**Kick-off: A-frame pavement sign for A1 posters**

Shops, cafés and estate agents want a sign that stands on the pavement by day and goes indoors at night. We will make a free-standing A-frame sign board that shows one portrait A1 poster (ISO 216, 594 x 841 mm) on each side. Plan for 20,000 signs a year.

What buyers need:

- One person changes a poster outdoors, without tools. Anything that has to be opened takes no more than 30 N and stays open by itself.
- It holds paper of 0.1 to 0.3 mm and hides no more than 15 mm of the poster at any edge.
- Standing, it is 1.0 to 1.25 m high and takes up no more than 750 mm of width and 850 mm of depth.
- It folds to 100 mm thick or less, with no loose parts, and weighs no more than 10 kg.
- People lean on it. It must bear 200 N downward on its top, shared by both faces, without lasting bend.
- A kick at one foot may slide it along, but must not fold or bend it.
- The outer corners of the display faces are rounded to at least 25 mm, because children walk past them.
- It lives with sun, frost, showers and splashes. Posters must stay readable after a shower. The sign must not scratch shop floors.

We are a display-hardware maker with sawing, drilling, presswork, riveting and assembly in house. Our suppliers cover castings, mouldings, extrusions, wirework, sheet metal, timber, glass, plastics sheet, turned and headed parts, plating, painting and standard fasteners.

---

### What the pavement asks

At the 10 kg limit the sign weighs about 100 N; I aim for 8.5 kg, or 83 N. With 200 N leaned on the top, each of four feet carries (200 + 83) / 4 = 71 N. A kick is limited by sliding: with friction of about 0.6, the unloaded sign moves off at 0.6 x 83 = 50 N. So every joint must survive at least 50 N pushed inward on one foot.

### Getting an A1 face to a readable height

Two frames hinged at the top and standing on their own lower edges would be simplest. An 887 mm frame leaning at 17.5 degrees is only about 850 mm high, so it misses the 1.0 m minimum. I put each frame on two legs that run 1133 mm down from the hinge axis, which lifts the frame's lower edge some 260 mm off the ground.

The lean is a trade between depth and tipping. At 25 degrees a side the feet would stand about 1.0 m apart, beyond the 850 mm limit. At 10 degrees, 26 N at the middle of a face would tip the sign. At 17.5 degrees the depth is 736 mm and tipping takes 83 x 365 / 688 = 44 N.

The legs are square 6063-T6 tube, 22.2 mm with a 1.2 mm wall. The worst section is at the middle frame rivet, where the foot's load acts on a lever of 213 mm: 71 x 213 = 15,100 N mm, or about 26 MPa. A 50 N kick gives 50 x 709.5 = 35,500 N mm there, or about 60 MPa, still far below yield. The legs hide behind the frame's side rails and need no crossbar, since each frame ties its own pair together.

### Changing a poster with bare hands

A pocket open at the top needs no moving parts, but thin paper buckles on its way down and rain follows it in. Screwed strips need a tool. I choose four sprung cover rails round each face, which swing up from their outer edges.

Each cover's socket wraps a 4.2 mm bead on the base rail by well over 180 degrees, so it turns but cannot lift off. Three flat strips of stainless spring steel, 70 x 23.9 x 0.12 mm, bow between a pocket in the base and a groove in the cover. Each pushes with about π²EI/L² = 34 N. Closed, that thrust passes 4.1 mm above the bead's centre, so the lip presses with 3 x 34 x 4.1 / 27.6 = 15 N. Halfway through the 78 degree swing the thrust crosses the bead; beyond it the same springs hold the cover open.

At the dead point the strip strains by about 0.5%, and it springs back from 0.7%. A 0.2 mm strip would reach 0.8% and stay bent.

The cover is 31 mm wide and the poster's stop lies 22 mm in from the frame's edge, which leaves 1 mm round the poster. Thin paper can slip 2.4 mm under the stop, so at worst 11.4 mm of one edge is hidden. The opposite edge is then still under its lip.

### A frame that stays square

The rails are sawn square, and covers and base rails share two lengths, 823 and 576 mm. Mitres would give sharp outer corners. Instead, a chromed ABS cap of 32 mm radius fills each corner and stands still while the covers swing beside it. An ASA back closes the corner from behind.

Under each cap a 2.28 mm steel key joins two base rails. A painted, galvanised steel panel of 600 x 847 x 0.46 mm slides into slots in all four rails. It backs the poster and keeps the frame from racking. At 1.8 kg each, the panels are the heaviest pieces; 0.8 mm steel would add 2.7 kg to the sign and break the mass limit. A 0.5 mm clear PVC sheet covers the poster.

### Standing open, folding flat

A chain between the legs would stop the spread, but a kick would fold the sign. A one-piece bar would have to be unhooked and stowed. I use a two-bar stay on each side, 383 mm below the hinge. A lug on one bar drops into a notch in the other just past centre, so the stay holds both ways.

Leaning puts about 71 x 355 / 361 = 70 N of tension in each stay. A 50 N kick puts 50 x 1133 / 383 = 148 N of compression in it. As one continuous strip, 20 x 1.9 mm and 259 mm between pivots, it buckles at about 350 N; 1.2 mm strip would buckle at 89 N. The knee joint lowers the first figure, so the stay needs a test. A wave washer at the knee gives drag, so that a jolt does not lift it.

The hinge axis lies 4 mm off each leg. That leaves room for both leaves and their rivet heads when the legs close. Half the folded thickness is 4 + 22.2 + 16 = 42.2 mm.

### Processes for 20,000 signs

- **Rails:** extruded 6063-T6, sawn, drilled where needed and anodised. This asks for open channels and for walls that are even where they can be, mostly 1.1 to 1.2 mm.
- **Legs:** stock tube, sawn, drilled in a jig and anodised.
- **Leaves, stay bars and keys:** pressed from strip and zinc plated. Bends have an inside radius of at least one thickness.
- **Caps, backs and feet:** injection moulded with draft. The feet are hard TPE, which is kind to floors.
- **Stay bushes:** cold headed and zinc plated.
- **Springs, panels and clear sheets:** cut flat.

Bought parts are the tube's top plugs, the hinge pins (4 x 25 solid rivets), blind rivets, knee rivets, wave washers and screws.

### Order of assembly

Three base rails and two keys are screwed into a U, the panel slides in, and the top rail closes it. Poster and clear sheet go in. The covers slide on from their ends, the springs are flexed into place, and the caps shut the covers in.

The legs get their feet, plugs and hinge leaves, and are pinned in pairs. Each stay is riveted at its knee and then to its legs. Last, the long covers are flipped open and each leg takes three rivets through the base rail. The rivet line leaves room for a nosepiece 9 mm across and 35 mm long beside the open cover.

### Check against the brief

- **Poster change:** met by calculation for the covers, open for the clear sheet. The lip needs 15 N plus friction, an estimated 18 N, against 30 N. Covers stay open at 78 degrees. The clear sheet's corners tuck under the fixed caps and must be flexed out by hand, which is to be tested.
- **Paper and hidden edge:** hidden edge met, 11.4 mm at worst against 15 mm. The grip on 0.1 and 0.3 mm paper is to be tested.
- **Standing size:** met: 1112 mm high (1000 to 1250), 640 mm wide (at most 750), 736 mm deep (at most 850).
- **Folded thickness:** met, about 85 mm against 100 mm, with nothing loose.
- **Mass:** met, 8.5 kg against 10 kg: panels 3.7, aluminium 3.6, the rest 1.2.
- **200 N on top:** to be tested. Legs reach about 26 MPa and keys about 135 MPa; the top rails are estimated at 80 MPa.
- **Kick at a foot:** to be tested. The sign slides at about 50 N. Hinge leaves of S235 steel are estimated to yield at 60 to 95 N, so a foot caught against a kerb could bend one. I press them from S355, which at the same thickness lifts the estimate by 355 / 235, to about 90 to 140 N; a hard kick against a kerb can still bend them. That stays open: the kick's peak force, with the sign's inertia, must be measured and the leaves thickened to bear it.
- **Corners:** met, 32 mm radius against 25 mm.
- **Weather and floors:** to be tested. Lip pressure sheds rain, but there is no gasket; if the poster gets wet, the lips need one.
- **Volume:** 20,000 a year suits these processes; tooling is not costed.

The sign has no wind rating, and a fresh breeze can tip it onto someone walking past. Ballast that doubles the 44 N tipping force would also double the weight, to 17 kg, and the kick, to 100 N. So the painter stencils a wind limit on the back of each panel, where it is read as the sign is opened. Above that limit the sign is taken indoors; left out beyond it, it can still fall on someone. This hazard is unresolved: buyers must be asked whether they will tether the sign or allow ballast over 10 kg. The wind limit's figure must come from a tipping test in gusts before release.

Some weak spots must be mended before release. About 120 N pulled outward on the middle of a short rail bends its keys, which should be thicker. Only friction in the knees keeps the sign folded; it needs a catch, which isn't in the model yet. Each cover has 0.6 mm of room at either end and only the caps to stop it sliding, so it can rub on them whatever its length; sawn 1.2 mm too long, it would jam, so its drawing needs a length tolerance safely below that.

design.py (build123d, millimetres) builds the pieces and their assembly, and ends with product, the parts list, where each made piece names the folder of its shop programs. Its other words: bodies: what moves as one, the first standing still; joins: how the copies of a body hold; joints: a tree, each at 0 in the pose drawn; holds_by: the pair that keeps a setting, or hand, or load; lifted: off the floor for this move; flexible: thin and springy; stops: copies that meet at the end of a range; loops: pins that close a linkage; springs: their two ends; order: each copy with the way it comes from, and how far; show: about six seconds of the product at work; set: formed after fitting; prop: only held or worked on; carries: the load of its use; yearly: how many are made in a year; spec: the ratings, loads, sizes and flows of such a product.

FILE: design.py
"""Double-sided A1 pavement sign: two snap frames on hinged legs, with a folding stay at each side."""
from math import asin, cos, degrees, radians, sin, sqrt, tan

from build123d import *


# Poster and frame
POSTER_W, POSTER_H, POSTER_T = 594, 841, 0.15  # ISO 216 A1
FRAME_W, FRAME_H, FRAME_D, RAIL, CAP_GAP = 640, 887, 16, 32, 0.6
SHORT, LONG = FRAME_W - 2 * RAIL, FRAME_H - 2 * RAIL
SHEET_T = 0.5
PANEL_T, PANEL_INSET, PANEL_CLIP = 0.46, 20, 6

# Rail sections: (inward from the frame's edge, up from the leg)
LIP = RAIL - CAP_GAP - 0.4  # two lips pass each other even when both covers have slid into one corner and taken up their hinges' play
COVER_WALL, COVER_R, TIP_R = 1.1, 8, 0.3
GRIP_DEPTH, GRIP_TOP, GRIP_ROOT, GRIP_FOOT = 2, 14, 11, 7.5  # finger groove in the cover's inner side
PIVOT, BEAD_D, BORE_D, SOCKET_D, NECK = Vector(3.4, 5.8), 4.2, 4.6, 6.8, 1
NECK_ANGLE, COVER_SWING, OVERTRAVEL = 44, 78, 3
POCKET = PIVOT + Vector(5.5, 0).rotate(Axis.Z, NECK_ANGLE)  # spring seat in the base
POCKET_R, POCKET_WALL, POCKET_MOUTH = 0.9, 0.85, 110  # its upper lip hooks 0.45 over the spring's end
CROTCH, CROTCH_R, BARB = Vector(LIP - 1.3, GRIP_FOOT), 0.4, 1.7  # spring seat in the cover
BASE_WALL, FLOOR = 1.2, 3  # the channel's floor holds one diameter of thread
CHANNEL, CHANNEL_W = 13.5, 9.8  # middle and width of the key channel
POSTER_STOP, PANEL_SLOT = 22, 0.8  # 1 mm round the poster; the painted panel slides in under the stop's ledge with 0.3 of play
SCREW_AT = 11  # from the rail's end; the screw's tip stands out of the back
SCREW_D, SCREW_L = 3, 6
FRAME_RIVETS, RIVET_LINE = (-350, 0, 350), 13.75  # set past the open cover with a nosepiece 9 x 35, between the pocket's lip and the channel's wall

# Leaf springs: flat strips that bow between their seats. Each thrusts with 34 N and strains by 0.5% at the dead point;
# three give a rail's lip 15 N of grip, and it opens with 18 N
SPRING_W, SPRING_L, SPRING_T, SPRING_PRESS = 70, 23.9, 0.12, 0.35  # each end is drawn so far into its seat
LONG_SPRINGS, SHORT_SPRINGS = (-280, 0, 280), (-190, 0, 190)

# Corner key, back and cap: x and y run outward from the window's corner
KEY_T, KEY_ARM_W, KEY_ARM_L, KEY_HOLE = 2.28, 9.2, 22, 3.4
KEY_LINE = RAIL - CHANNEL
KEY_R = KEY_LINE + KEY_ARM_W / 2
SEAT = FLOOR + KEY_T  # the panel lies on the keys and on the rails' inner ribs
SHEET_TOP = SEAT + PANEL_T + POSTER_T + SHEET_T
CAP_EDGE_R, CAP_RIM = 1, PIVOT.Y - SOCKET_D / 2  # the rim is level with the covers' rear edges
PAD_R, PAD_SLOPE = 24.5, 1.5  # the back's raised quadrant, flush with the base rails
CAP_WALL, CAP_PLAY, BACK_PLAY, DRAFT = 1.4, 0.6, 0.2, 1
BOSS_AT, BOSS_D, PILOT_D, RIB_T = 17.5, 5.8, 2.4, 0.8  # the cap's screw boss, on the diagonal
CAP_SCREW_D, CAP_SCREW_L, CAP_SCREW_HEAD = 2.9, 13, 5.5  # lies behind the leg

# Legs: lengths run down from the hinge axis
LEAN = 17.5
TUBE, TUBE_R = 22.225, 0.8  # 7/8 inch square tube
TUBE_WALL = 1.2
LEG_TOP, LEG_END, LEG_X = 1.5, 1133, 305
FRAME_RISE = 20  # of the frame's top over the hinge axis
PLUG_HEAD, PLUG_SIZE, HEEL, FOOT_EDGE_R = 4.5, 22, 2.8, 1
PLUG_DEEP, FOOT_DEEP, FOOT_WALL, FOOT_PLAY = 11, 21, 2.8, 0.3  # shanks
RINGS, RING_LAND, RING_RAMP, CRUSH = (3, 8, 13, 18), 2.4, 1, 0.5  # soft rings, squeezed so far by the tube
DRAIN_D = 3

# Hinge
LEAF_W, LEAF_L, LEAF_T, LEAF_HOLES = 22, 47, 1.9, (21, 39)
PIN_D, CURL_R, CURL_ANGLE, KNUCKLE_PLAY, LEAF_NOTCH = 4, 2.1, 290, 0.8, 4.6  # knuckle
SPUN_D, SPUN_H = 6.5, 2  # the pin's inboard head, spun from the 3 mm that stand out of the knuckles
KNUCKLE_R = CURL_R + LEAF_T
RIVET_D, PIVOT_RIVET_D, RIVET_PLAY = 4, 4.8, 0.1

# Stays: x runs from the knee; the left stay is the right one turned round
STAY_DOWN, BAR_W, BAR_T = 383, 20, 1.9
BUSH_D, BUSH_FLANGE_D, BUSH_FLANGE, PIVOT_PLAY = 7, 11, 1, 0.2  # the rivet clamps the bush, and the bar turns on its shoulder
BUSH_L, BUSH_BORE = BUSH_FLANGE + BAR_T + PIVOT_PLAY, PIVOT_RIVET_D + RIVET_PLAY
KNEE_HOLE, PIVOT_HOLE = 5.2, BUSH_D + PIVOT_PLAY
LUG_AT, LUG_FOOT, LUG_L, BEND_R = 11.3, 2, 5.5, 2.9  # inner face, lower edge, length; inside radius of all bends
DIMPLE_AT, DIMPLE_D, DIMPLE_H = 25, 2.5, 0.8
KNEE_GRIP, WAVE_T, WAVE_PRESS = 5, 0.5, 0.15  # the wave washer is drawn so far into each bar; its drag of some 0.5 N m keeps the knee set
BAR_GAP = KNEE_GRIP - 2 * BAR_T
NOTCH_END, NOTCH_DROP = 14, 0.2  # with the rivet's play, the knee sinks 2 degrees past centre and locks
CRANK_AT, CRANK_ANGLE = 18, 30  # from the pivot: brings the notch bar's end back to its leg
CRANK, LUG_ROOT = BAR_T + BAR_GAP, BEND_R - LUG_AT

# Places that follow from these
SIN, COS = sin(radians(LEAN)), cos(radians(LEAN))
LEG_MID, LEG_FACE, TUBE_BORE = KNUCKLE_R + TUBE / 2, KNUCKLE_R + TUBE, TUBE - 2 * TUBE_WALL
HINGE_Z = (LEG_END + HEEL) * COS - KNUCKLE_R * SIN
BAR_L = STAY_DOWN * SIN + LEG_MID * COS
STAY_Z = HINGE_Z - STAY_DOWN * COS + LEG_MID * SIN
FRAME_MID = FRAME_RISE - FRAME_H / 2
BOSS, BACK_R = Vector(BOSS_AT, 0).rotate(Axis.Z, 45), RAIL - CAP_WALL - BACK_PLAY
GROOVE = CROTCH + Vector(2 * CROTCH_R, 0).rotate(Axis.Z, 150)
THRUST = (GROOVE - POCKET).normalized()
SPRING_FROM, SPRING_TO = POCKET - THRUST * POCKET_R, GROOVE + THRUST * CROTCH_R
SPRING_SPAN = (SPRING_TO - SPRING_FROM).length + 2 * SPRING_PRESS
SPRING_BOW = sqrt(3 / 8 * SPRING_SPAN * (SPRING_L - SPRING_SPAN))
SPRING_R = SPRING_SPAN**2 / (8 * SPRING_BOW) + SPRING_BOW / 2
SPRING_ANGLE = 2 * degrees(asin(SPRING_SPAN / 2 / SPRING_R))

UP, DOWN, OUTWARD = (Align.CENTER, Align.CENTER, Align.MIN), (Align.CENTER, Align.CENTER, Align.MAX), (Align.MIN, Align.CENTER)


def nearest(sketch, point):
    return sketch.vertices().sort_by_distance(Vector(point))[0]


def corners(sketch):
    """The vertices at which the outline has a kink."""
    edges = sketch.wires()[0].order_edges()
    return [nearest(sketch, a @ 1) for a, b in zip(edges, [*edges[1:], edges[0]]) if (a % 1).get_angle(b % 0) > 20]


def sector(radius, start, end):
    """Corners of a polygon that covers a sector."""
    return [(0, 0), *(Vector(radius, 0).rotate(Axis.Z, start + (end - start) * k / 4) for k in range(5))]


def cover_section():
    wall, root, slope = COVER_WALL, LIP - GRIP_DEPTH, LIP - CROTCH.X
    with BuildSketch() as section:
        Polygon((0, PIVOT.Y), (wall, PIVOT.Y), (wall, FRAME_D - wall), (LIP - wall, FRAME_D - wall), (LIP - wall, GRIP_TOP + 0.3),
                (root - slope, GRIP_ROOT), CROTCH, (CROTCH.X - BARB, GRIP_FOOT), (CROTCH.X - BARB, SHEET_TOP), (LIP, SHEET_TOP),
                (LIP, GRIP_FOOT), (root, GRIP_ROOT), (LIP, GRIP_TOP), (LIP, FRAME_D), (0, FRAME_D), align=None)
        for point, radius in (((0, FRAME_D), COVER_R), ((wall, FRAME_D - wall), COVER_R - wall), ((LIP, FRAME_D), CAP_EDGE_R), (CROTCH, CROTCH_R)):
            fillet(nearest(section, point), radius)
        with Locations(PIVOT):  # the socket; its lower jaw stops on the bead's neck
            Circle(SOCKET_D / 2)
            Circle(BORE_D / 2, mode=Mode.SUBTRACT)
            jaws = NECK_ANGLE - COVER_SWING, NECK_ANGLE + OVERTRAVEL
            Polygon(*sector(SOCKET_D * 0.6, *jaws), align=None, mode=Mode.SUBTRACT)
            for angle in jaws:
                Rectangle(SOCKET_D * 0.6, NECK, rotation=angle, align=OUTWARD, mode=Mode.SUBTRACT)
        fillet(corners(section), TIP_R)
    return section.sketch


def base_section():
    wall, left, right = BASE_WALL, CHANNEL - CHANNEL_W / 2, CHANNEL + CHANNEL_W / 2
    slot, ledge = SEAT + PANEL_SLOT, POCKET.Y - POCKET_R
    with BuildSketch() as section:
        Polygon((left - wall, 0), (LIP, 0), (LIP, SEAT), (LIP - wall, SEAT), (LIP - wall, wall), (right + wall, wall), (right + wall, slot),
                (POSTER_STOP, slot), (POSTER_STOP, slot + wall), (right, slot + wall), (right, FLOOR), (left, FLOOR), (left, ledge),
                (left - wall, ledge), align=None)
        with Locations(PIVOT):
            Circle(BEAD_D / 2)
            Rectangle((POCKET - PIVOT).length, NECK, rotation=NECK_ANGLE, align=OUTWARD)
        with Locations(POCKET):  # the spring's end slides round in this pocket, captive behind both lips
            Circle(POCKET_R + POCKET_WALL)
            Circle(POCKET_R, mode=Mode.SUBTRACT)
            Polygon(*sector(3 * POCKET_R, 0, POCKET_MOUTH), align=None, mode=Mode.SUBTRACT)
        fillet(corners(section), TIP_R)
    return section.sketch


def make_cover(length):
    with BuildPart() as cover:
        with BuildSketch(Plane.YZ):
            add(cover_section())
        extrude(amount=length / 2, both=True)
    return cover.part


def screw_places(length):
    return [(side * (length / 2 - SCREW_AT), CHANNEL) for side in (-1, 1)]


def make_base(length, rivets=()):
    with BuildPart() as base:
        with BuildSketch(Plane.YZ):
            add(base_section())
        extrude(amount=length / 2, both=True)
        with Locations(*screw_places(length)):
            Hole(SCREW_D / 2)  # M3
        for x in rivets:
            with Locations((x, RIVET_LINE)):
                Hole((RIVET_D + RIVET_PLAY) / 2)
    return base.part


def make_long_cover():
    return make_cover(LONG)


def make_short_cover():
    return make_cover(SHORT)


def make_long_base():
    return make_base(LONG, FRAME_RIVETS)


def make_short_base():
    return make_base(SHORT)


def make_leaf_spring():
    """Drawn bowed: the flat strip is 0.9 longer than the gap between its seats."""
    with BuildPart() as spring:
        with BuildSketch(Plane.YZ):
            with Locations((0, SPRING_BOW - SPRING_R)):
                Circle(SPRING_R + SPRING_T / 2)
                Circle(SPRING_R - SPRING_T / 2, mode=Mode.SUBTRACT)
                Polygon(*sector(2 * SPRING_R, 90 - SPRING_ANGLE / 2, 90 + SPRING_ANGLE / 2), align=None, mode=Mode.INTERSECT)
        extrude(amount=SPRING_W / 2, both=True)
    return spring.part


def make_corner_key():
    """Ties two base rails square."""
    with BuildPart() as key:
        with BuildSketch() as plate:
            Circle(KEY_R)
            Rectangle(KEY_R, KEY_R, align=Align.MIN, mode=Mode.INTERSECT)
            with Locations((-KEY_ARM_L / 2, KEY_LINE), Location((KEY_LINE, -KEY_ARM_L / 2), 90)):
                Rectangle(KEY_ARM_L, KEY_ARM_W)
            fillet([v for v in plate.vertices() if min(v.X, v.Y) < -1], KEY_T)
        extrude(amount=KEY_T)
        with Locations((-SCREW_AT, KEY_LINE), (KEY_LINE, -SCREW_AT), BOSS):
            Hole(KEY_HOLE / 2)
    return key.part


def key_room():
    with BuildPart() as room, Locations((0, 0, FLOOR)):
        Cone(KEY_R + BACK_PLAY, KEY_R + BACK_PLAY + KEY_T * tan(radians(DRAFT)), KEY_T, align=UP)
    return room.part


def make_corner_back():
    """Closes the back of the corner out to the cap's rim; its pad props the key on the leg."""
    lean = tan(radians(DRAFT))
    with BuildPart() as back:
        with BuildSketch(Plane.XZ) as profile:
            step = (PAD_R, 0), (PAD_R + PAD_SLOPE, CAP_RIM)
            Polygon((0, 0), *step, (BACK_R - (SEAT - CAP_RIM) * lean, CAP_RIM), (BACK_R, SEAT), (0, SEAT), align=None)
            fillet([nearest(profile, p) for p in step], CAP_EDGE_R)
        revolve(axis=Axis.Z, revolution_arc=90)
        for normal in ((1, 0, lean), (0, 1, lean)):
            split(bisect_by=Plane((CAP_GAP, CAP_GAP, SEAT), z_dir=normal))
        add(key_room(), mode=Mode.SUBTRACT)
        with Locations(Plane(BOSS, z_dir=(0, 0, -1))):
            CounterSinkHole(KEY_HOLE / 2, CAP_SCREW_HEAD / 2 + BACK_PLAY, counter_sink_angle=90)
    return back.part


def cap_body(inset=0):
    """The cap's drafted quadrant, or the room that lies inset within it."""
    lean, radius, top = tan(radians(DRAFT)), RAIL - inset, FRAME_D - inset
    with BuildPart() as body:
        with BuildSketch(Plane.XZ) as profile:
            Polygon((0, CAP_RIM), (radius, CAP_RIM), (radius - (top - CAP_RIM) * lean, top), (0, top), align=None)
            fillet(nearest(profile, (radius, top)), COVER_R - inset)
        revolve(axis=Axis.Z, revolution_arc=90)
        for normal in ((1, 0, -lean), (0, 1, -lean)):
            split(bisect_by=Plane((CAP_GAP + inset, CAP_GAP + inset, CAP_RIM), z_dir=normal))
        sides = [e for e in body.edges() if e.center().Z > CAP_RIM + 1 and min(e.center().X, e.center().Y) < inset + 1]
        fillet(sides, max(CAP_EDGE_R - inset, CAP_WALL / 4))
    return body.part


def make_corner_cap():
    """One screw draws its boss, rib and side walls down on the key and the back."""
    lean, sheet_room = tan(radians(DRAFT)), RAIL - PANEL_INSET + CAP_PLAY
    with BuildPart() as cap:
        add(cap_body())
        add(cap_body(CAP_WALL), mode=Mode.SUBTRACT)
        Cone(RAIL - CAP_WALL + CAP_RIM * lean, RAIL - CAP_WALL - (SEAT - CAP_RIM) * lean, SEAT, align=UP, mode=Mode.SUBTRACT)  # room for key and back
        Box(2 * sheet_room, 2 * sheet_room, SHEET_TOP + CAP_PLAY, align=UP, mode=Mode.SUBTRACT)  # the poster's corner tucks under
        with BuildPart():
            with BuildSketch(Plane.XY.offset(SEAT)), Locations(Location(BOSS, 45)):
                Circle(BOSS_D / 2)
                Rectangle(RAIL, RIB_T, align=OUTWARD)
            extrude(amount=FRAME_D - SEAT, taper=-DRAFT / 2)
            add(cap_body(CAP_WALL / 2), mode=Mode.INTERSECT)
        with BuildSketch(Plane.XY.offset(SEAT)), Locations(BOSS):
            Circle(PILOT_D / 2)
        extrude(amount=FRAME_D - CAP_WALL - SEAT, taper=DRAFT / 2, mode=Mode.SUBTRACT)
    return cap.part


def make_back_panel():
    with BuildPart() as panel:
        with BuildSketch() as blank:
            Rectangle(FRAME_W - 2 * PANEL_INSET, FRAME_H - 2 * PANEL_INSET)
            chamfer(blank.vertices(), PANEL_CLIP)
        extrude(amount=PANEL_T)
    return panel.part


def make_a1(thickness):
    with BuildPart() as sheet:
        Box(POSTER_W, POSTER_H, thickness, align=UP)
    return sheet.part


def make_clear_sheet():
    return make_a1(SHEET_T)


def leg_holes(side):
    """Mouth, direction and diameter of the holes for the hinge, the frame, the key screws' tips and the stay; side is 1 for the leg at +x."""
    d, in_rail = RIVET_D + RIVET_PLAY, [*((y, RIVET_LINE) for y in FRAME_RIVETS), *screw_places(LONG)]
    return [*(((0, -y, -TUBE / 2), (0, 0, 1), d) for y in LEAF_HOLES),
            *(((side * (FRAME_W / 2 - inward - LEG_X), FRAME_MID + y, TUBE / 2), (0, 0, -1), d) for y, inward in in_rail),
            ((-side * TUBE / 2, -STAY_DOWN, 0), (side, 0, 0), PIVOT_RIVET_D + RIVET_PLAY)]


def make_leg(side):
    with BuildPart() as leg:
        with BuildSketch(Plane.XZ.offset(LEG_TOP)):
            RectangleRounded(TUBE, TUBE, TUBE_R)
            Rectangle(TUBE_BORE, TUBE_BORE, mode=Mode.SUBTRACT)
        extrude(amount=LEG_END - LEG_TOP)
        for at, along, d in leg_holes(side):
            with Locations(Plane(at, z_dir=-Vector(along))):
                Hole(d / 2, 2 * TUBE_WALL)
    return leg.part


def make_right_leg():
    return make_leg(1)


def make_left_leg():
    return make_leg(-1)


def sole(rise=0):
    """The floor, seen from the tube's end: +y is the leg's outer side."""
    return Plane((0, -TUBE / 2, rise - HEEL), z_dir=(0, SIN, COS))


def foot_hollow():
    size = TUBE_BORE - 2 * (FOOT_PLAY + FOOT_WALL)
    with BuildPart() as hollow:
        with BuildSketch(Plane.XY.offset(FOOT_DEEP)):
            RectangleRounded(size, size, 1)
        extrude(amount=-2 * FOOT_DEEP, taper=DRAFT / 2)
        split(bisect_by=sole(HEEL))
        fillet(hollow.faces().sort_by(Axis.Z)[0].edges(), FOOT_WALL / 5)
    return hollow.part


def make_foot():
    """A tube plug whose wedge of a head stands flat on the floor."""
    with BuildPart() as foot:
        with BuildSketch():
            RectangleRounded(TUBE, TUBE, 2 * FOOT_EDGE_R)
        extrude(amount=-TUBE, taper=DRAFT)
        split(bisect_by=sole())
        fillet(foot.faces().sort_by(Axis.Z)[0].edges(), FOOT_EDGE_R)
        with BuildSketch():
            RectangleRounded(TUBE_BORE - 2 * FOOT_PLAY, TUBE_BORE - 2 * FOOT_PLAY, 2)
        extrude(amount=FOOT_DEEP, taper=DRAFT / 2)
        for z in RINGS:  # a land between two ramps
            with BuildSketch(Plane.XY.offset(z)):
                RectangleRounded(TUBE_BORE + 2 * CRUSH, TUBE_BORE + 2 * CRUSH, 2 + FOOT_PLAY + CRUSH)
            land = extrude(amount=RING_LAND / 2, both=True)
            for end in (0, -1):
                extrude(land.faces().sort_by(Axis.Z)[end], RING_RAMP, taper=45)
        add(foot_hollow(), mode=Mode.SUBTRACT)
        Hole(DRAIN_D / 2)  # drains the leg
    return foot.part


def make_hinge_leaf():
    with BuildPart() as leaf:
        with BuildSketch(Plane.XY.offset(CURL_R)):
            with Locations((0, -LEAF_L)):
                Rectangle(LEAF_W, LEAF_L, align=(Align.CENTER, Align.MIN))
            with Locations((KNUCKLE_PLAY / 2, 0)):  # room for the other leaf's knuckle
                Rectangle(LEAF_W, LEAF_NOTCH, align=Align.MAX, mode=Mode.SUBTRACT)
        extrude(amount=LEAF_T)
        revolve(leaf.faces().sort_by(Axis.Y)[-1], Axis((0, 0, 0), (-1, 0, 0)), CURL_ANGLE)
        with Locations(*((0, -y) for y in LEAF_HOLES)):
            Hole((RIVET_D + RIVET_PLAY) / 2)
    return leaf.part


def lug_bar_outline():
    with BuildSketch() as bar:
        with Locations((LUG_ROOT, 0)):
            Rectangle(BAR_L - LUG_ROOT, BAR_W, align=OUTWARD)
        fillet(nearest(bar, (LUG_ROOT, -BAR_W / 2)), -LUG_ROOT)
        with Locations((BAR_L, 0)):
            Circle(BAR_W / 2)
    return bar.sketch


def make_lug_bar():
    with BuildPart() as bar:
        extrude(lug_bar_outline(), BAR_T)
        Hole(KNEE_HOLE / 2)
        with Locations((BAR_L, 0)):
            Hole(PIVOT_HOLE / 2)
        with BuildSketch(Plane.XZ.offset(-BAR_W / 2)):  # the stop lug, bent toward the other bar
            with Locations((LUG_ROOT, -BEND_R)):
                Circle(BEND_R + BAR_T)
                Circle(BEND_R, mode=Mode.SUBTRACT)
                Rectangle(BAR_W, BAR_W, align=(Align.MAX, Align.MIN), mode=Mode.INTERSECT)
            with Locations((-LUG_AT, -BEND_R)):
                Rectangle(BAR_T, LUG_L - BEND_R, align=Align.MAX)
        extrude(amount=BAR_W / 2 - LUG_FOOT)
        for z, mode in ((0, Mode.ADD), (BAR_T, Mode.SUBTRACT)):  # the dimple keeps the folded bars apart
            with Locations((DIMPLE_AT, 0, z)):
                Cone(DIMPLE_D / 2, DIMPLE_D / 2 + DIMPLE_H, DIMPLE_H, align=DOWN, mode=mode)
    return bar.part


def notch_bar_outline(length):
    with BuildSketch() as bar:
        with Locations((-length / 2, 0)):
            SlotCenterToCenter(length, BAR_W)
        with Locations((0, LUG_FOOT - NOTCH_DROP)):  # the lug drops into this notch
            Rectangle(NOTCH_END, BAR_W, align=(Align.MAX, Align.MIN), mode=Mode.SUBTRACT)
        Circle(BAR_W / 2)
        fillet(corners(bar), 0.5)
    return bar.sketch


def make_notch_bar():
    high = CRANK_AT - BAR_L
    low, shift = high + CRANK / tan(radians(CRANK_ANGLE)), BAR_T * tan(radians(CRANK_ANGLE / 2))
    outside, inside = [(low, 0), (high + shift, CRANK + BAR_T)], [(high, CRANK), (low + shift, BAR_T)]
    with BuildPart() as bar:
        with BuildSketch(Plane.XZ) as edge:
            Polygon((BAR_W, 0), (BAR_W, BAR_T), inside[1], outside[1], (-BAR_L - BAR_W, CRANK + BAR_T), (-BAR_L - BAR_W, CRANK), inside[0], outside[0], align=None)
            for points, radius in ((inside, BEND_R), (outside, BEND_R + BAR_T)):
                fillet([nearest(edge, p) for p in points], radius)
        extrude(amount=BAR_W, both=True)
        extrude(notch_bar_outline(BAR_L), 2 * CRANK, both=True, mode=Mode.INTERSECT)
        Hole(KNEE_HOLE / 2)
        with Locations((-BAR_L, 0)):
            Hole(PIVOT_HOLE / 2)
    return bar.part


def make_stay_bush():
    """Its flange keeps the bar off the leg; its shoulder is longer than the bar is thick."""
    with BuildPart() as bush:
        Cylinder(BUSH_FLANGE_D / 2, BUSH_FLANGE, align=UP)
        Cylinder(BUSH_D / 2, BUSH_L, align=UP)
        Hole(BUSH_BORE / 2)
    return bush.part

def make_top_plug():
    """Bought: a hollow plug whose three fins are drawn as the tube folds them back."""
    with BuildPart() as plug:
        with BuildSketch():
            RectangleRounded(PLUG_SIZE, PLUG_SIZE, 1.5)
        extrude(amount=PLUG_HEAD)
        fillet(plug.faces().sort_by(Axis.Z)[-1].edges(), 1)
        Box(TUBE_BORE - 2.4, TUBE_BORE - 2.4, PLUG_DEEP, align=DOWN)
        with Locations(*((0, 0, -PLUG_DEEP * k / 4) for k in (1, 2, 3))):
            Box(TUBE_BORE + 0.08, TUBE_BORE + 0.08, 0.9, align=DOWN)
        Box(TUBE_BORE - 4.8, TUBE_BORE - 4.8, PLUG_DEEP, align=DOWN, mode=Mode.SUBTRACT)
    return plug.part

def make_blind_rivet(d, grip):
    """As set, with the broken mandrel in it."""
    head, crown, bulb, bore = 1.05 * d, 0.42 * d, 0.73 * d, 0.3 * d
    with BuildPart() as rivet:
        with BuildSketch(Plane.XZ):
            with BuildLine():
                Polyline((bore, crown), (bore, 0), (0, 0), (0, -grip - 1.4 * d), (0.46 * d, -grip - 1.4 * d), (bulb, -grip - 0.4 * d),
                         (bulb, -grip), (d / 2, -grip), (d / 2, 0), (head, 0), (head, crown / 3))
                RadiusArc((head, crown / 3), (bore, crown), -1.5 * d)
            make_face()
        revolve(axis=Axis.Z)
    return rivet.part


def make_knee_rivet():
    """Semi-tubular, 5 x 8, with its end rolled over."""
    with BuildPart() as rivet:
        with BuildSketch(Plane.XZ):
            with BuildLine():
                Polyline((1.75, -KNEE_GRIP), (1.75, -4.8), (0, -4), (0, 1.5))
                RadiusArc((0, 1.5), (4.5, 0.4), 9.8)
                Polyline((4.5, 0.4), (4.5, 0), (2.5, 0), (2.5, -KNEE_GRIP), (3.75, -KNEE_GRIP))
                SagittaArc((3.75, -KNEE_GRIP), (1.75, -KNEE_GRIP), 0.95)
            make_face()
        revolve(axis=Axis.Z)
    return rivet.part


def make_hinge_pin():
    """A solid rivet 4 x 25, as set."""
    with BuildPart() as pin:
        with BuildSketch(Plane.XZ):
            with BuildLine():
                Polyline((3.5, 0), (PIN_D / 2, 0), (PIN_D / 2, -LEAF_W), (SPUN_D / 2, -LEAF_W))
                TangentArc((0, -LEAF_W - SPUN_H), (SPUN_D / 2, -LEAF_W), tangent=(1, 0))
                Line((0, -LEAF_W - SPUN_H), (0, 2.4))
                TangentArc((0, 2.4), (3.5, 0), tangent=(1, 0))
            make_face()
        revolve(axis=Axis.Z)
    return pin.part


def make_key_screw():
    with BuildPart() as screw:
        Cylinder(2.8, 2.4, align=UP)
        fillet(screw.edges().group_by(Axis.Z)[-1], 1.2)
        Cylinder(SCREW_D / 2, SCREW_L, align=DOWN)
        chamfer(screw.edges().group_by(Axis.Z)[0], 0.35)
        with Locations((0, 0, 2.4)):
            for angle in (0, 90):
                Box(3, 0.7, 1.5, rotation=(0, 0, angle), align=DOWN, mode=Mode.SUBTRACT)
    return screw.part


def make_cap_screw():
    head, shank = CAP_SCREW_HEAD / 2, CAP_SCREW_D / 2
    with BuildPart() as screw:
        with BuildSketch(Plane.XZ):
            Polygon((0, 0), (0, -CAP_SCREW_L), (shank, 2 - CAP_SCREW_L), (shank, shank - head), (head, 0), align=None)
        revolve(axis=Axis.Z)
        for angle in (0, 90):
            Box(2.6, 0.6, 1.2, rotation=(0, 0, angle), align=DOWN, mode=Mode.SUBTRACT)
    return screw.part


def make_wave_washer():
    """DIN 137 B, 5.3 x 11, with three waves."""
    wave = (BAR_GAP - WAVE_T) / 2 + WAVE_PRESS
    with BuildLine() as rims:
        for d in (5.3, 11):
            Spline(*(Vector(d / 2, 0, wave * (1 + cos(radians(3 * a))) - WAVE_PRESS).rotate(Axis.Z, a) for a in range(0, 360, 10)), periodic=True)
    with BuildPart() as washer:
        extrude(Face.make_surface_from_curves(*rims.edges()), WAVE_T, dir=(0, 0, 1))
    return washer.part


# Each half has x along the hinge, y up its legs and z outward; the rear half is the front one turned round.
TURNS = [Rot(0, 0, 0), Rot(0, 0, 180)]
HALVES = [turn * Pos(0, 0, HINGE_Z) * Rot(90 - LEAN, 0, 0) for turn in TURNS]
LEGS = [half * Pos(side * LEG_X, 0, LEG_MID) for half in HALVES for side in (1, -1)]
LEAVES = [leg * Pos(0, 0, -LEG_MID) for leg in LEGS]
FRAMES = [half * Pos(0, FRAME_MID, LEG_FACE) for half in HALVES]
LONG_RAILS = [frame * Rot(0, 0, a) * Pos(0, -FRAME_W / 2) for frame in FRAMES for a in (90, 270)]  # right, left
SHORT_RAILS = [frame * Rot(0, 0, a) * Pos(0, -FRAME_H / 2) for frame in FRAMES for a in (0, 180)]  # bottom, top
CORNERS = [frame * Pos(x * SHORT / 2, y * LONG / 2) * Rot(0, 0, 90 * k) for frame in FRAMES for k, (x, y) in enumerate(((1, 1), (-1, 1), (-1, -1), (1, -1)))]
STAYS = [turn * Plane.YZ.location * Pos(0, STAY_Z, LEG_X - TUBE / 2) for turn in TURNS]  # z = 0 on the legs' inboard sides
LUG_BAR_Z = -BUSH_FLANGE - BAR_T
NOTCH_BAR_Z = LUG_BAR_Z - CRANK
SPRING_MID = (SPRING_FROM + SPRING_TO) / 2
SPRING_SEAT = Pos(0, SPRING_MID.X, SPRING_MID.Y) * Rot(degrees(asin(THRUST.Y)), 0, 0)
RAILS = [*((rail, LONG_SPRINGS) for rail in LONG_RAILS), *((rail, SHORT_SPRINGS) for rail in SHORT_RAILS)]
FLIP = Rot(180, 0, 0)

if __name__ == "__main__":
    right_leg, left_leg, foot, plug, leaf, pin = make_right_leg(), make_left_leg(), make_foot(), make_top_plug(), make_hinge_leaf(), make_hinge_pin()
    long_base, short_base, long_cover, short_cover = make_long_base(), make_short_base(), make_long_cover(), make_short_cover()
    spring, key, screw = make_leaf_spring(), make_corner_key(), make_key_screw()
    cap, back, cap_screw = make_corner_cap(), make_corner_back(), make_cap_screw()
    panel, poster, sheet = make_back_panel(), make_a1(POSTER_T), make_clear_sheet()
    lug_bar, notch_bar, knee_rivet, washer, bush = make_lug_bar(), make_notch_bar(), make_knee_rivet(), make_wave_washer(), make_stay_bush()
    hinge_rivet, frame_rivet = (make_blind_rivet(RIVET_D, t + TUBE_WALL) for t in (LEAF_T, FLOOR))
    stay_rivet = make_blind_rivet(PIVOT_RIVET_D, BUSH_L + TUBE_WALL)
    assembly = Compound(children=[
        *[leg * right_leg for leg in LEGS[::2]],  # Right leg
        *[leg * left_leg for leg in LEGS[1::2]],  # Left leg
        *[leg * Pos(0, -LEG_END) * Rot(90, 0, 0) * Rot(0, 180, 0) * foot for leg in LEGS],  # Foot
        *[leg * Pos(0, -LEG_TOP) * Rot(-90, 0, 0) * plug for leg in LEGS],  # Top plug
        *[place * leaf for place in LEAVES],  # Hinge leaf
        *[place * Pos(0, -y, CURL_R) * FLIP * hinge_rivet for place in LEAVES for y in LEAF_HOLES],  # Hinge rivet
        *[turn * Pos(LEG_X + LEAF_W / 2, 0, HINGE_Z) * Rot(0, 90, 0) * pin for turn in TURNS],  # Hinge pin
        *[rail * long_base for rail in LONG_RAILS],  # Long base rail
        *[rail * short_base for rail in SHORT_RAILS],  # Short base rail
        *[rail * long_cover for rail in LONG_RAILS],  # Long cover
        *[rail * short_cover for rail in SHORT_RAILS],  # Short cover
        *[rail * Pos(x, 0) * SPRING_SEAT * spring for rail, places in RAILS for x in places],  # Leaf spring
        *[rail * Pos(x, RIVET_LINE, FLOOR) * frame_rivet for rail in LONG_RAILS for x in FRAME_RIVETS],  # Frame rivet
        *[corner * Pos(0, 0, FLOOR) * key for corner in CORNERS],  # Corner key
        *[corner * Pos(x, y, SEAT) * screw for corner in CORNERS for x, y in ((-SCREW_AT, KEY_LINE), (KEY_LINE, -SCREW_AT))],  # Key screw
        *[corner * cap for corner in CORNERS],  # Corner cap
        *[corner * back for corner in CORNERS],  # Corner back
        *[corner * Pos(BOSS.X, BOSS.Y, BACK_PLAY) * FLIP * cap_screw for corner in CORNERS],  # Cap screw
        *[frame * Pos(0, 0, SEAT) * panel for frame in FRAMES],  # Back panel
        *[frame * Pos(0, 0, SEAT + PANEL_T) * poster for frame in FRAMES],  # Poster
        *[frame * Pos(0, 0, SHEET_TOP - SHEET_T) * sheet for frame in FRAMES],  # Clear sheet
        *[stay * Pos(0, 0, LUG_BAR_Z) * lug_bar for stay in STAYS],  # Lug bar
        *[stay * Pos(0, 0, NOTCH_BAR_Z) * notch_bar for stay in STAYS],  # Notch bar
        *[stay * Pos(0, 0, NOTCH_BAR_Z) * FLIP * knee_rivet for stay in STAYS],  # Knee rivet
        *[stay * Pos(0, 0, NOTCH_BAR_Z + BAR_T) * washer for stay in STAYS],  # Washer
        *[stay * Pos(x, 0) * FLIP * bush for stay in STAYS for x in (BAR_L, -BAR_L)],  # Stay bush
        *[stay * Pos(x, 0, -BUSH_L) * FLIP * stay_rivet for stay in STAYS for x in (BAR_L, -BAR_L)],  # Stay rivet
    ])


def copies(name, each, *which):
    """The names of a piece's copies, which come in lots of each."""
    return [f"{name}-{lot * each + k + 1}" for lot in which for k in range(each)]


def point(place, *at):
    return list((place * Pos(*at)).position)


def way(place, *direction):
    return list(Vector(point(place, *direction)) - place.position)


def put(names, direction, travel):
    return {"put": names, "from": direction, "travel": travel}


def leg_steps(k):
    down, back = way(LEGS[k], 0, -1, 0), way(LEGS[k], 0, 0, -1)
    return [{"put": [LEG_NAMES[k]]}, put(copies("Foot", 1, k), down, 30), put(copies("Top plug", 1, k), way(LEGS[k], 0, 1, 0), 30),
            put(copies("Hinge leaf", 1, k), back, 20), put(copies("Hinge rivet", 2, k), back, 20)]


def stand_steps(s):
    """On the bench, where the tools reach both sides: two legs are pinned together, the knee is riveted, and the stay is riveted to the legs."""
    legs, inboard = ((0, 3), (2, 1))[s], way(STAYS[s], 0, 0, -1)
    knee = [{"put": [f"Lug bar-{s + 1}"]}, *(put(copies(name, 1, s), inboard, 30) for name in ("Washer", "Notch bar", "Knee rivet"))]
    return [*leg_steps(legs[0]), {"group": f"leg {s + 1}", "steps": leg_steps(legs[1])}, put([f"@leg {s + 1}"], way(TURNS[s], 0, 1, 0), 100),
            put(copies("Hinge pin", 1, s), way(STAYS[s], 0, 0, 1), 30), {"group": f"stay {s + 1}", "steps": knee},
            *(put(names, inboard, 30) for names in (copies("Stay bush", 2, s), [f"@stay {s + 1}"], copies("Stay rivet", 2, s)))]


def frame_steps(h):
    """The base frame round its panel, then poster, covers, springs and last the corners, which shut the covers in."""
    up, out, behind, right, left = (way(HALVES[h], *d) for d in ((0, 1, 0), (0, 0, 1), (0, 0, -1), (1, 0, 0), (-1, 0, 0)))
    keys, screws, sides = copies("Corner key", 4, h), copies("Key screw", 8, h), (2 * h, 2 * h + 1)
    top = [{"put": copies("Short base rail", 1, 2 * h + 1)}, put([keys[0]], right, 40), put([keys[1]], left, 40), put([screws[0], screws[3]], out, 20)]
    return [{"put": copies("Short base rail", 1, 2 * h)}, put([keys[2]], left, 40), put([keys[3]], right, 40), put([screws[4], screws[7]], out, 20),
            put(copies("Long base rail", 2, h), up, 40), put(screws[5:7], out, 20), put(copies("Back panel", 1, h), up, FRAME_H),
            {"group": f"top rail {h + 1}", "steps": top}, put([f"@top rail {h + 1}"], up, 40), put(screws[1:3], out, 20),
            put(copies("Poster", 1, h), out, 20), put(copies("Clear sheet", 1, h), out, 20),
            put(copies("Long cover", 2, h), up, FRAME_H), put([n for k in sides for n in COVER_SPRINGS[k]], up, FRAME_H),
            put(copies("Short cover", 2, h), right, FRAME_W), put([n for k in sides for n in COVER_SPRINGS[k + 4]], right, FRAME_W),
            put(copies("Corner cap", 4, h), out, 30), put(copies("Corner back", 4, h), behind, 20), put(copies("Cap screw", 4, h), behind, 20)]


def frame_rivet_steps(k):
    aside = dict.fromkeys([COVERS[k], *COVER_SPRINGS[k]], way(LONG_RAILS[k], 0, -RAIL, FRAME_D))
    return {**put(copies("Frame rivet", 3, k), way(LONG_RAILS[k], 0, 0, 1), 30), "aside": aside}


LEG_NAMES = ["Right leg-1", "Left leg-1", "Right leg-2", "Left leg-2"]
STAY_RIVETS = ["Stay rivet-2", "Stay rivet-3", "Stay rivet-4", "Stay rivet-1"]
COVERS = [*copies("Long cover", 4, 0), *copies("Short cover", 4, 0)]
COVER_JOINTS = [f"{half} {side} cover" for sides in (("right", "left"), ("bottom", "top")) for half in ("front", "rear") for side in sides]
COVER_HALVES = ["front", "front", "rear", "rear"] * 2
COVER_SPRINGS = [copies("Leaf spring", 3, k) for k in range(len(RAILS))]
REAR_LOTS = {"Right leg": 1, "Left leg": 1, "Foot": 2, "Top plug": 2, "Hinge leaf": 2, "Hinge rivet": 4, "Long base rail": 2, "Short base rail": 2,
             "Frame rivet": 6, "Corner key": 4, "Key screw": 8, "Corner cap": 4, "Corner back": 4, "Cap screw": 4, "Back panel": 1, "Poster": 1, "Clear sheet": 1}
FOLD = 2 * (LEAN + degrees(asin(KNUCKLE_R / LEG_END)))  # the legs' lower ends meet
FRONT_COVERS = [name for name in COVER_JOINTS if name.startswith("front")]

ALU, SILVER, STRONG_STEEL = "aluminium 6063-T6", "anodised aluminium", "structural steel S355"
product = {
    "name": "A1 pavement sign",
    "yearly": 20000,
    "pieces": {
        "Right leg": {"folder": "right_leg", "material": ALU, "finish": SILVER},
        "Left leg": {"folder": "left_leg", "material": ALU, "finish": SILVER},
        "Long base rail": {"folder": "long_base", "material": ALU, "finish": SILVER},
        "Short base rail": {"folder": "short_base", "material": ALU, "finish": SILVER},
        "Long cover": {"folder": "long_cover", "material": ALU, "finish": SILVER},
        "Short cover": {"folder": "short_cover", "material": ALU, "finish": SILVER},
        "Leaf spring": {"folder": "leaf_spring", "material": "stainless spring steel 301", "finish": "stainless steel", "flexible": True},
        "Corner key": {"folder": "corner_key", "material": STRONG_STEEL, "finish": "zinc steel"},
        "Corner cap": {"folder": "corner_cap", "material": "ABS", "finish": "chrome"},
        "Corner back": {"folder": "corner_back", "material": "ASA", "finish": "#a4a8ad plastic"},
        "Back panel": {"folder": "back_panel", "material": "galvanised steel DX51D", "finish": "#8a9a96 paint"},  # wind limit stencilled on its back
        "Clear sheet": {"folder": "clear_sheet", "material": "PVC", "finish": "clear"},
        "Foot": {"folder": "foot", "material": "TPE", "finish": "black plastic"},  # a hard grade, 90 Shore A
        "Hinge leaf": {"folder": "hinge_leaf", "material": STRONG_STEEL, "finish": "zinc steel"},
        "Lug bar": {"folder": "lug_bar", "material": STRONG_STEEL, "finish": "zinc steel"},
        "Notch bar": {"folder": "notch_bar", "material": STRONG_STEEL, "finish": "zinc steel"},
        "Stay bush": {"folder": "stay_bush", "material": "cold-heading steel C10C", "finish": "zinc steel"},
        "Poster": {"bought": "A1 poster 594 x 841", "material": "paper", "finish": "#8e9096 paint", "grams": 75, "prop": True},  # grey paper
        "Top plug": {"bought": "tube end plug for tube 22 x 22 x 1-2", "material": "polyethylene", "finish": "black plastic", "grams": 2.8},
        # the pin's second head is spun down to a depth stop, so that both knuckles stay free
        "Hinge pin": {"bought": "DIN 660 round head rivet 4 x 25", "material": "zinc steel", "finish": "zinc steel", "grams": 2.9, "set": True},
        "Key screw": {"bought": "ISO7045 M3x6"},  # with a thread-locking patch
        "Cap screw": {"bought": "ISO 7050 countersunk tapping screw ST2.9 x 13", "material": "zinc steel", "finish": "zinc steel", "grams": 0.5,
                      "threads": [{"male": True, "d": CAP_SCREW_D, "pitch": -1.1, "from": [0, 0, -2], "to": [0, 0, -CAP_SCREW_L]}]},
        "Hinge rivet": {"bought": "ISO 15977 blind rivet 4 x 8", "material": "aluminium AlMg3.5", "finish": "aluminium", "grams": 0.7, "set": True},
        "Frame rivet": {"bought": "ISO 15977 blind rivet 4 x 8, long mandrel", "material": "aluminium AlMg3.5", "finish": "aluminium",
                        "grams": 0.7, "set": True},  # its mandrel stands 50 over the head, to reach the jaws through the long nosepiece
        "Stay rivet": {"bought": "ISO 15977 blind rivet 4.8 x 10", "material": "aluminium AlMg3.5", "finish": "aluminium", "grams": 1.2, "set": True},
        "Knee rivet": {"bought": "DIN 6791 semi-tubular rivet 5 x 8", "material": "zinc steel", "finish": "zinc steel", "grams": 1.4, "set": True},
        "Washer": {"bought": "wave spring washer DIN137 B 5.3 x 11 x 0.5, for M5", "material": "stainless spring steel 301", "finish": "stainless steel",
                   "grams": 0.3, "flexible": True},
    },
    "bodies": {  # poster and clear sheet flex out from under the caps once four covers are open; they go with their half
        "front": [],
        "rear": [*(n for name, each in REAR_LOTS.items() for n in copies(name, each, 1)),
                 "Hinge pin-2", "Stay rivet-1", "Stay bush-1", "Stay rivet-4", "Stay bush-4"],
        "right notch bar": ["Notch bar-1", "Washer-1"], "right lug bar": ["Lug bar-1", "Knee rivet-1"],
        "left notch bar": ["Notch bar-2", "Washer-2"], "left lug bar": ["Lug bar-2", "Knee rivet-2"],
        **{name: [cover] for name, cover in zip(COVER_JOINTS, COVERS)},
    },
    "joins": [
        *([f"{name}-{k + 1}", leg, "press"] for k, leg in enumerate(LEG_NAMES) for name in ("Foot", "Top plug")),
        # blind rivets are upset by their own mandrels
        *([rivet, leg, "stake"] for k, leg in enumerate(LEG_NAMES) for rivet in (*copies("Hinge rivet", 2, k), *copies("Frame rivet", 3, k), STAY_RIVETS[k])),
        *([f"Knee rivet-{s}", f"Lug bar-{s}", "stake"] for s in (1, 2)),
    ],
    # The stays' hinges don't turn all round: the fold limits them to 66 degrees at the legs and 168 at the knee
    "joints": [
        {"name": "fold", "type": "hinge", "on": "front", "moves": "rear", "at": [0, 0, HINGE_Z], "axis": [-1, 0, 0], "range": [0, FOLD], "lifted": True},
        {"name": "right stay", "type": "hinge", "on": "front", "moves": "right notch bar", "at": point(STAYS[0], -BAR_L, 0, LUG_BAR_Z), "axis": [1, 0, 0]},
        {"name": "right knee", "type": "hinge", "on": "right notch bar", "moves": "right lug bar", "at": point(STAYS[0], 0, 0, LUG_BAR_Z), "axis": [-1, 0, 0],
         "holds_by": ["Washer-1", "Lug bar-1"]},
        {"name": "left stay", "type": "hinge", "on": "front", "moves": "left lug bar", "at": point(STAYS[1], BAR_L, 0, LUG_BAR_Z), "axis": [1, 0, 0]},
        {"name": "left knee", "type": "hinge", "on": "left lug bar", "moves": "left notch bar", "at": point(STAYS[1], 0, 0, LUG_BAR_Z), "axis": [-1, 0, 0],
         "holds_by": ["Washer-2", "Lug bar-2"]},
        *({"name": name, "type": "hinge", "on": half, "moves": name, "at": point(rail, 0, PIVOT.X, PIVOT.Y), "axis": way(rail, 1, 0, 0), "range": [0, COVER_SWING]}
          for name, half, (rail, _) in zip(COVER_JOINTS, COVER_HALVES, RAILS)),
    ],
    "loops": [
        {"between": ["right lug bar", "rear"], "at": point(STAYS[0], BAR_L, 0, LUG_BAR_Z), "axis": [1, 0, 0]},
        {"between": ["left notch bar", "rear"], "at": point(STAYS[1], -BAR_L, 0, LUG_BAR_Z), "axis": [1, 0, 0]},
    ],
    "stops": [
        *({"joint": f"{side} knee", "at": 0, "between": [f"Lug bar-{s}", f"Notch bar-{s}"]} for s, side in ((1, "right"), (2, "left"))),
        {"joint": "fold", "at": FOLD, "between": ["Right leg-1", "Left leg-2"]},
        *({"joint": name, "at": 0, "between": [cover, f"Clear sheet-{1 + (half == 'rear')}"]} for name, cover, half in zip(COVER_JOINTS, COVERS, COVER_HALVES)),
        *({"joint": name, "at": COVER_SWING, "between": [cover, cover.replace("cover", "base rail")]} for name, cover in zip(COVER_JOINTS, COVERS)),
    ],
    # Each spring passes its dead point halfway, and so holds its cover shut or open; its ends rock in their seats.
    "springs": [{"copy": copy, "from": [half, point(rail, x, SPRING_FROM.X, SPRING_FROM.Y)], "to": [name, point(rail, x, SPRING_TO.X, SPRING_TO.Y)]}
                for name, half, (rail, places), names in zip(COVER_JOINTS, COVER_HALVES, RAILS, COVER_SPRINGS) for x, copy in zip(places, names)],
    "order": [*frame_steps(0), *({"group": f"stand {s + 1}", "steps": stand_steps(s)} for s in (0, 1)),
              put(["@stand 1", "@stand 2"], way(HALVES[0], 0, 0, -1), 30), frame_rivet_steps(0), frame_rivet_steps(1),
              {"group": "rear frame", "steps": frame_steps(1)}, put(["@rear frame"], way(HALVES[1], 0, 0, 1), 30), frame_rivet_steps(2), frame_rivet_steps(3)],
    "show": [{"move": dict.fromkeys(FRONT_COVERS, COVER_SWING), "seconds": 1.2}, {"move": dict.fromkeys(FRONT_COVERS, 0), "seconds": 1.2},
             {"move": {"fold": FOLD}, "seconds": 1.8}, {"move": {"fold": 0}, "seconds": 1.8}],
    # Someone leans on the top covers, whose sockets hand the load to the base rails
    "carries": [{"on": ["Short base rail-2", "Short base rail-4"], "newtons": 200}],
    "spec": {"size": [FRAME_W, 735, 1110], "grams": 8500},
}
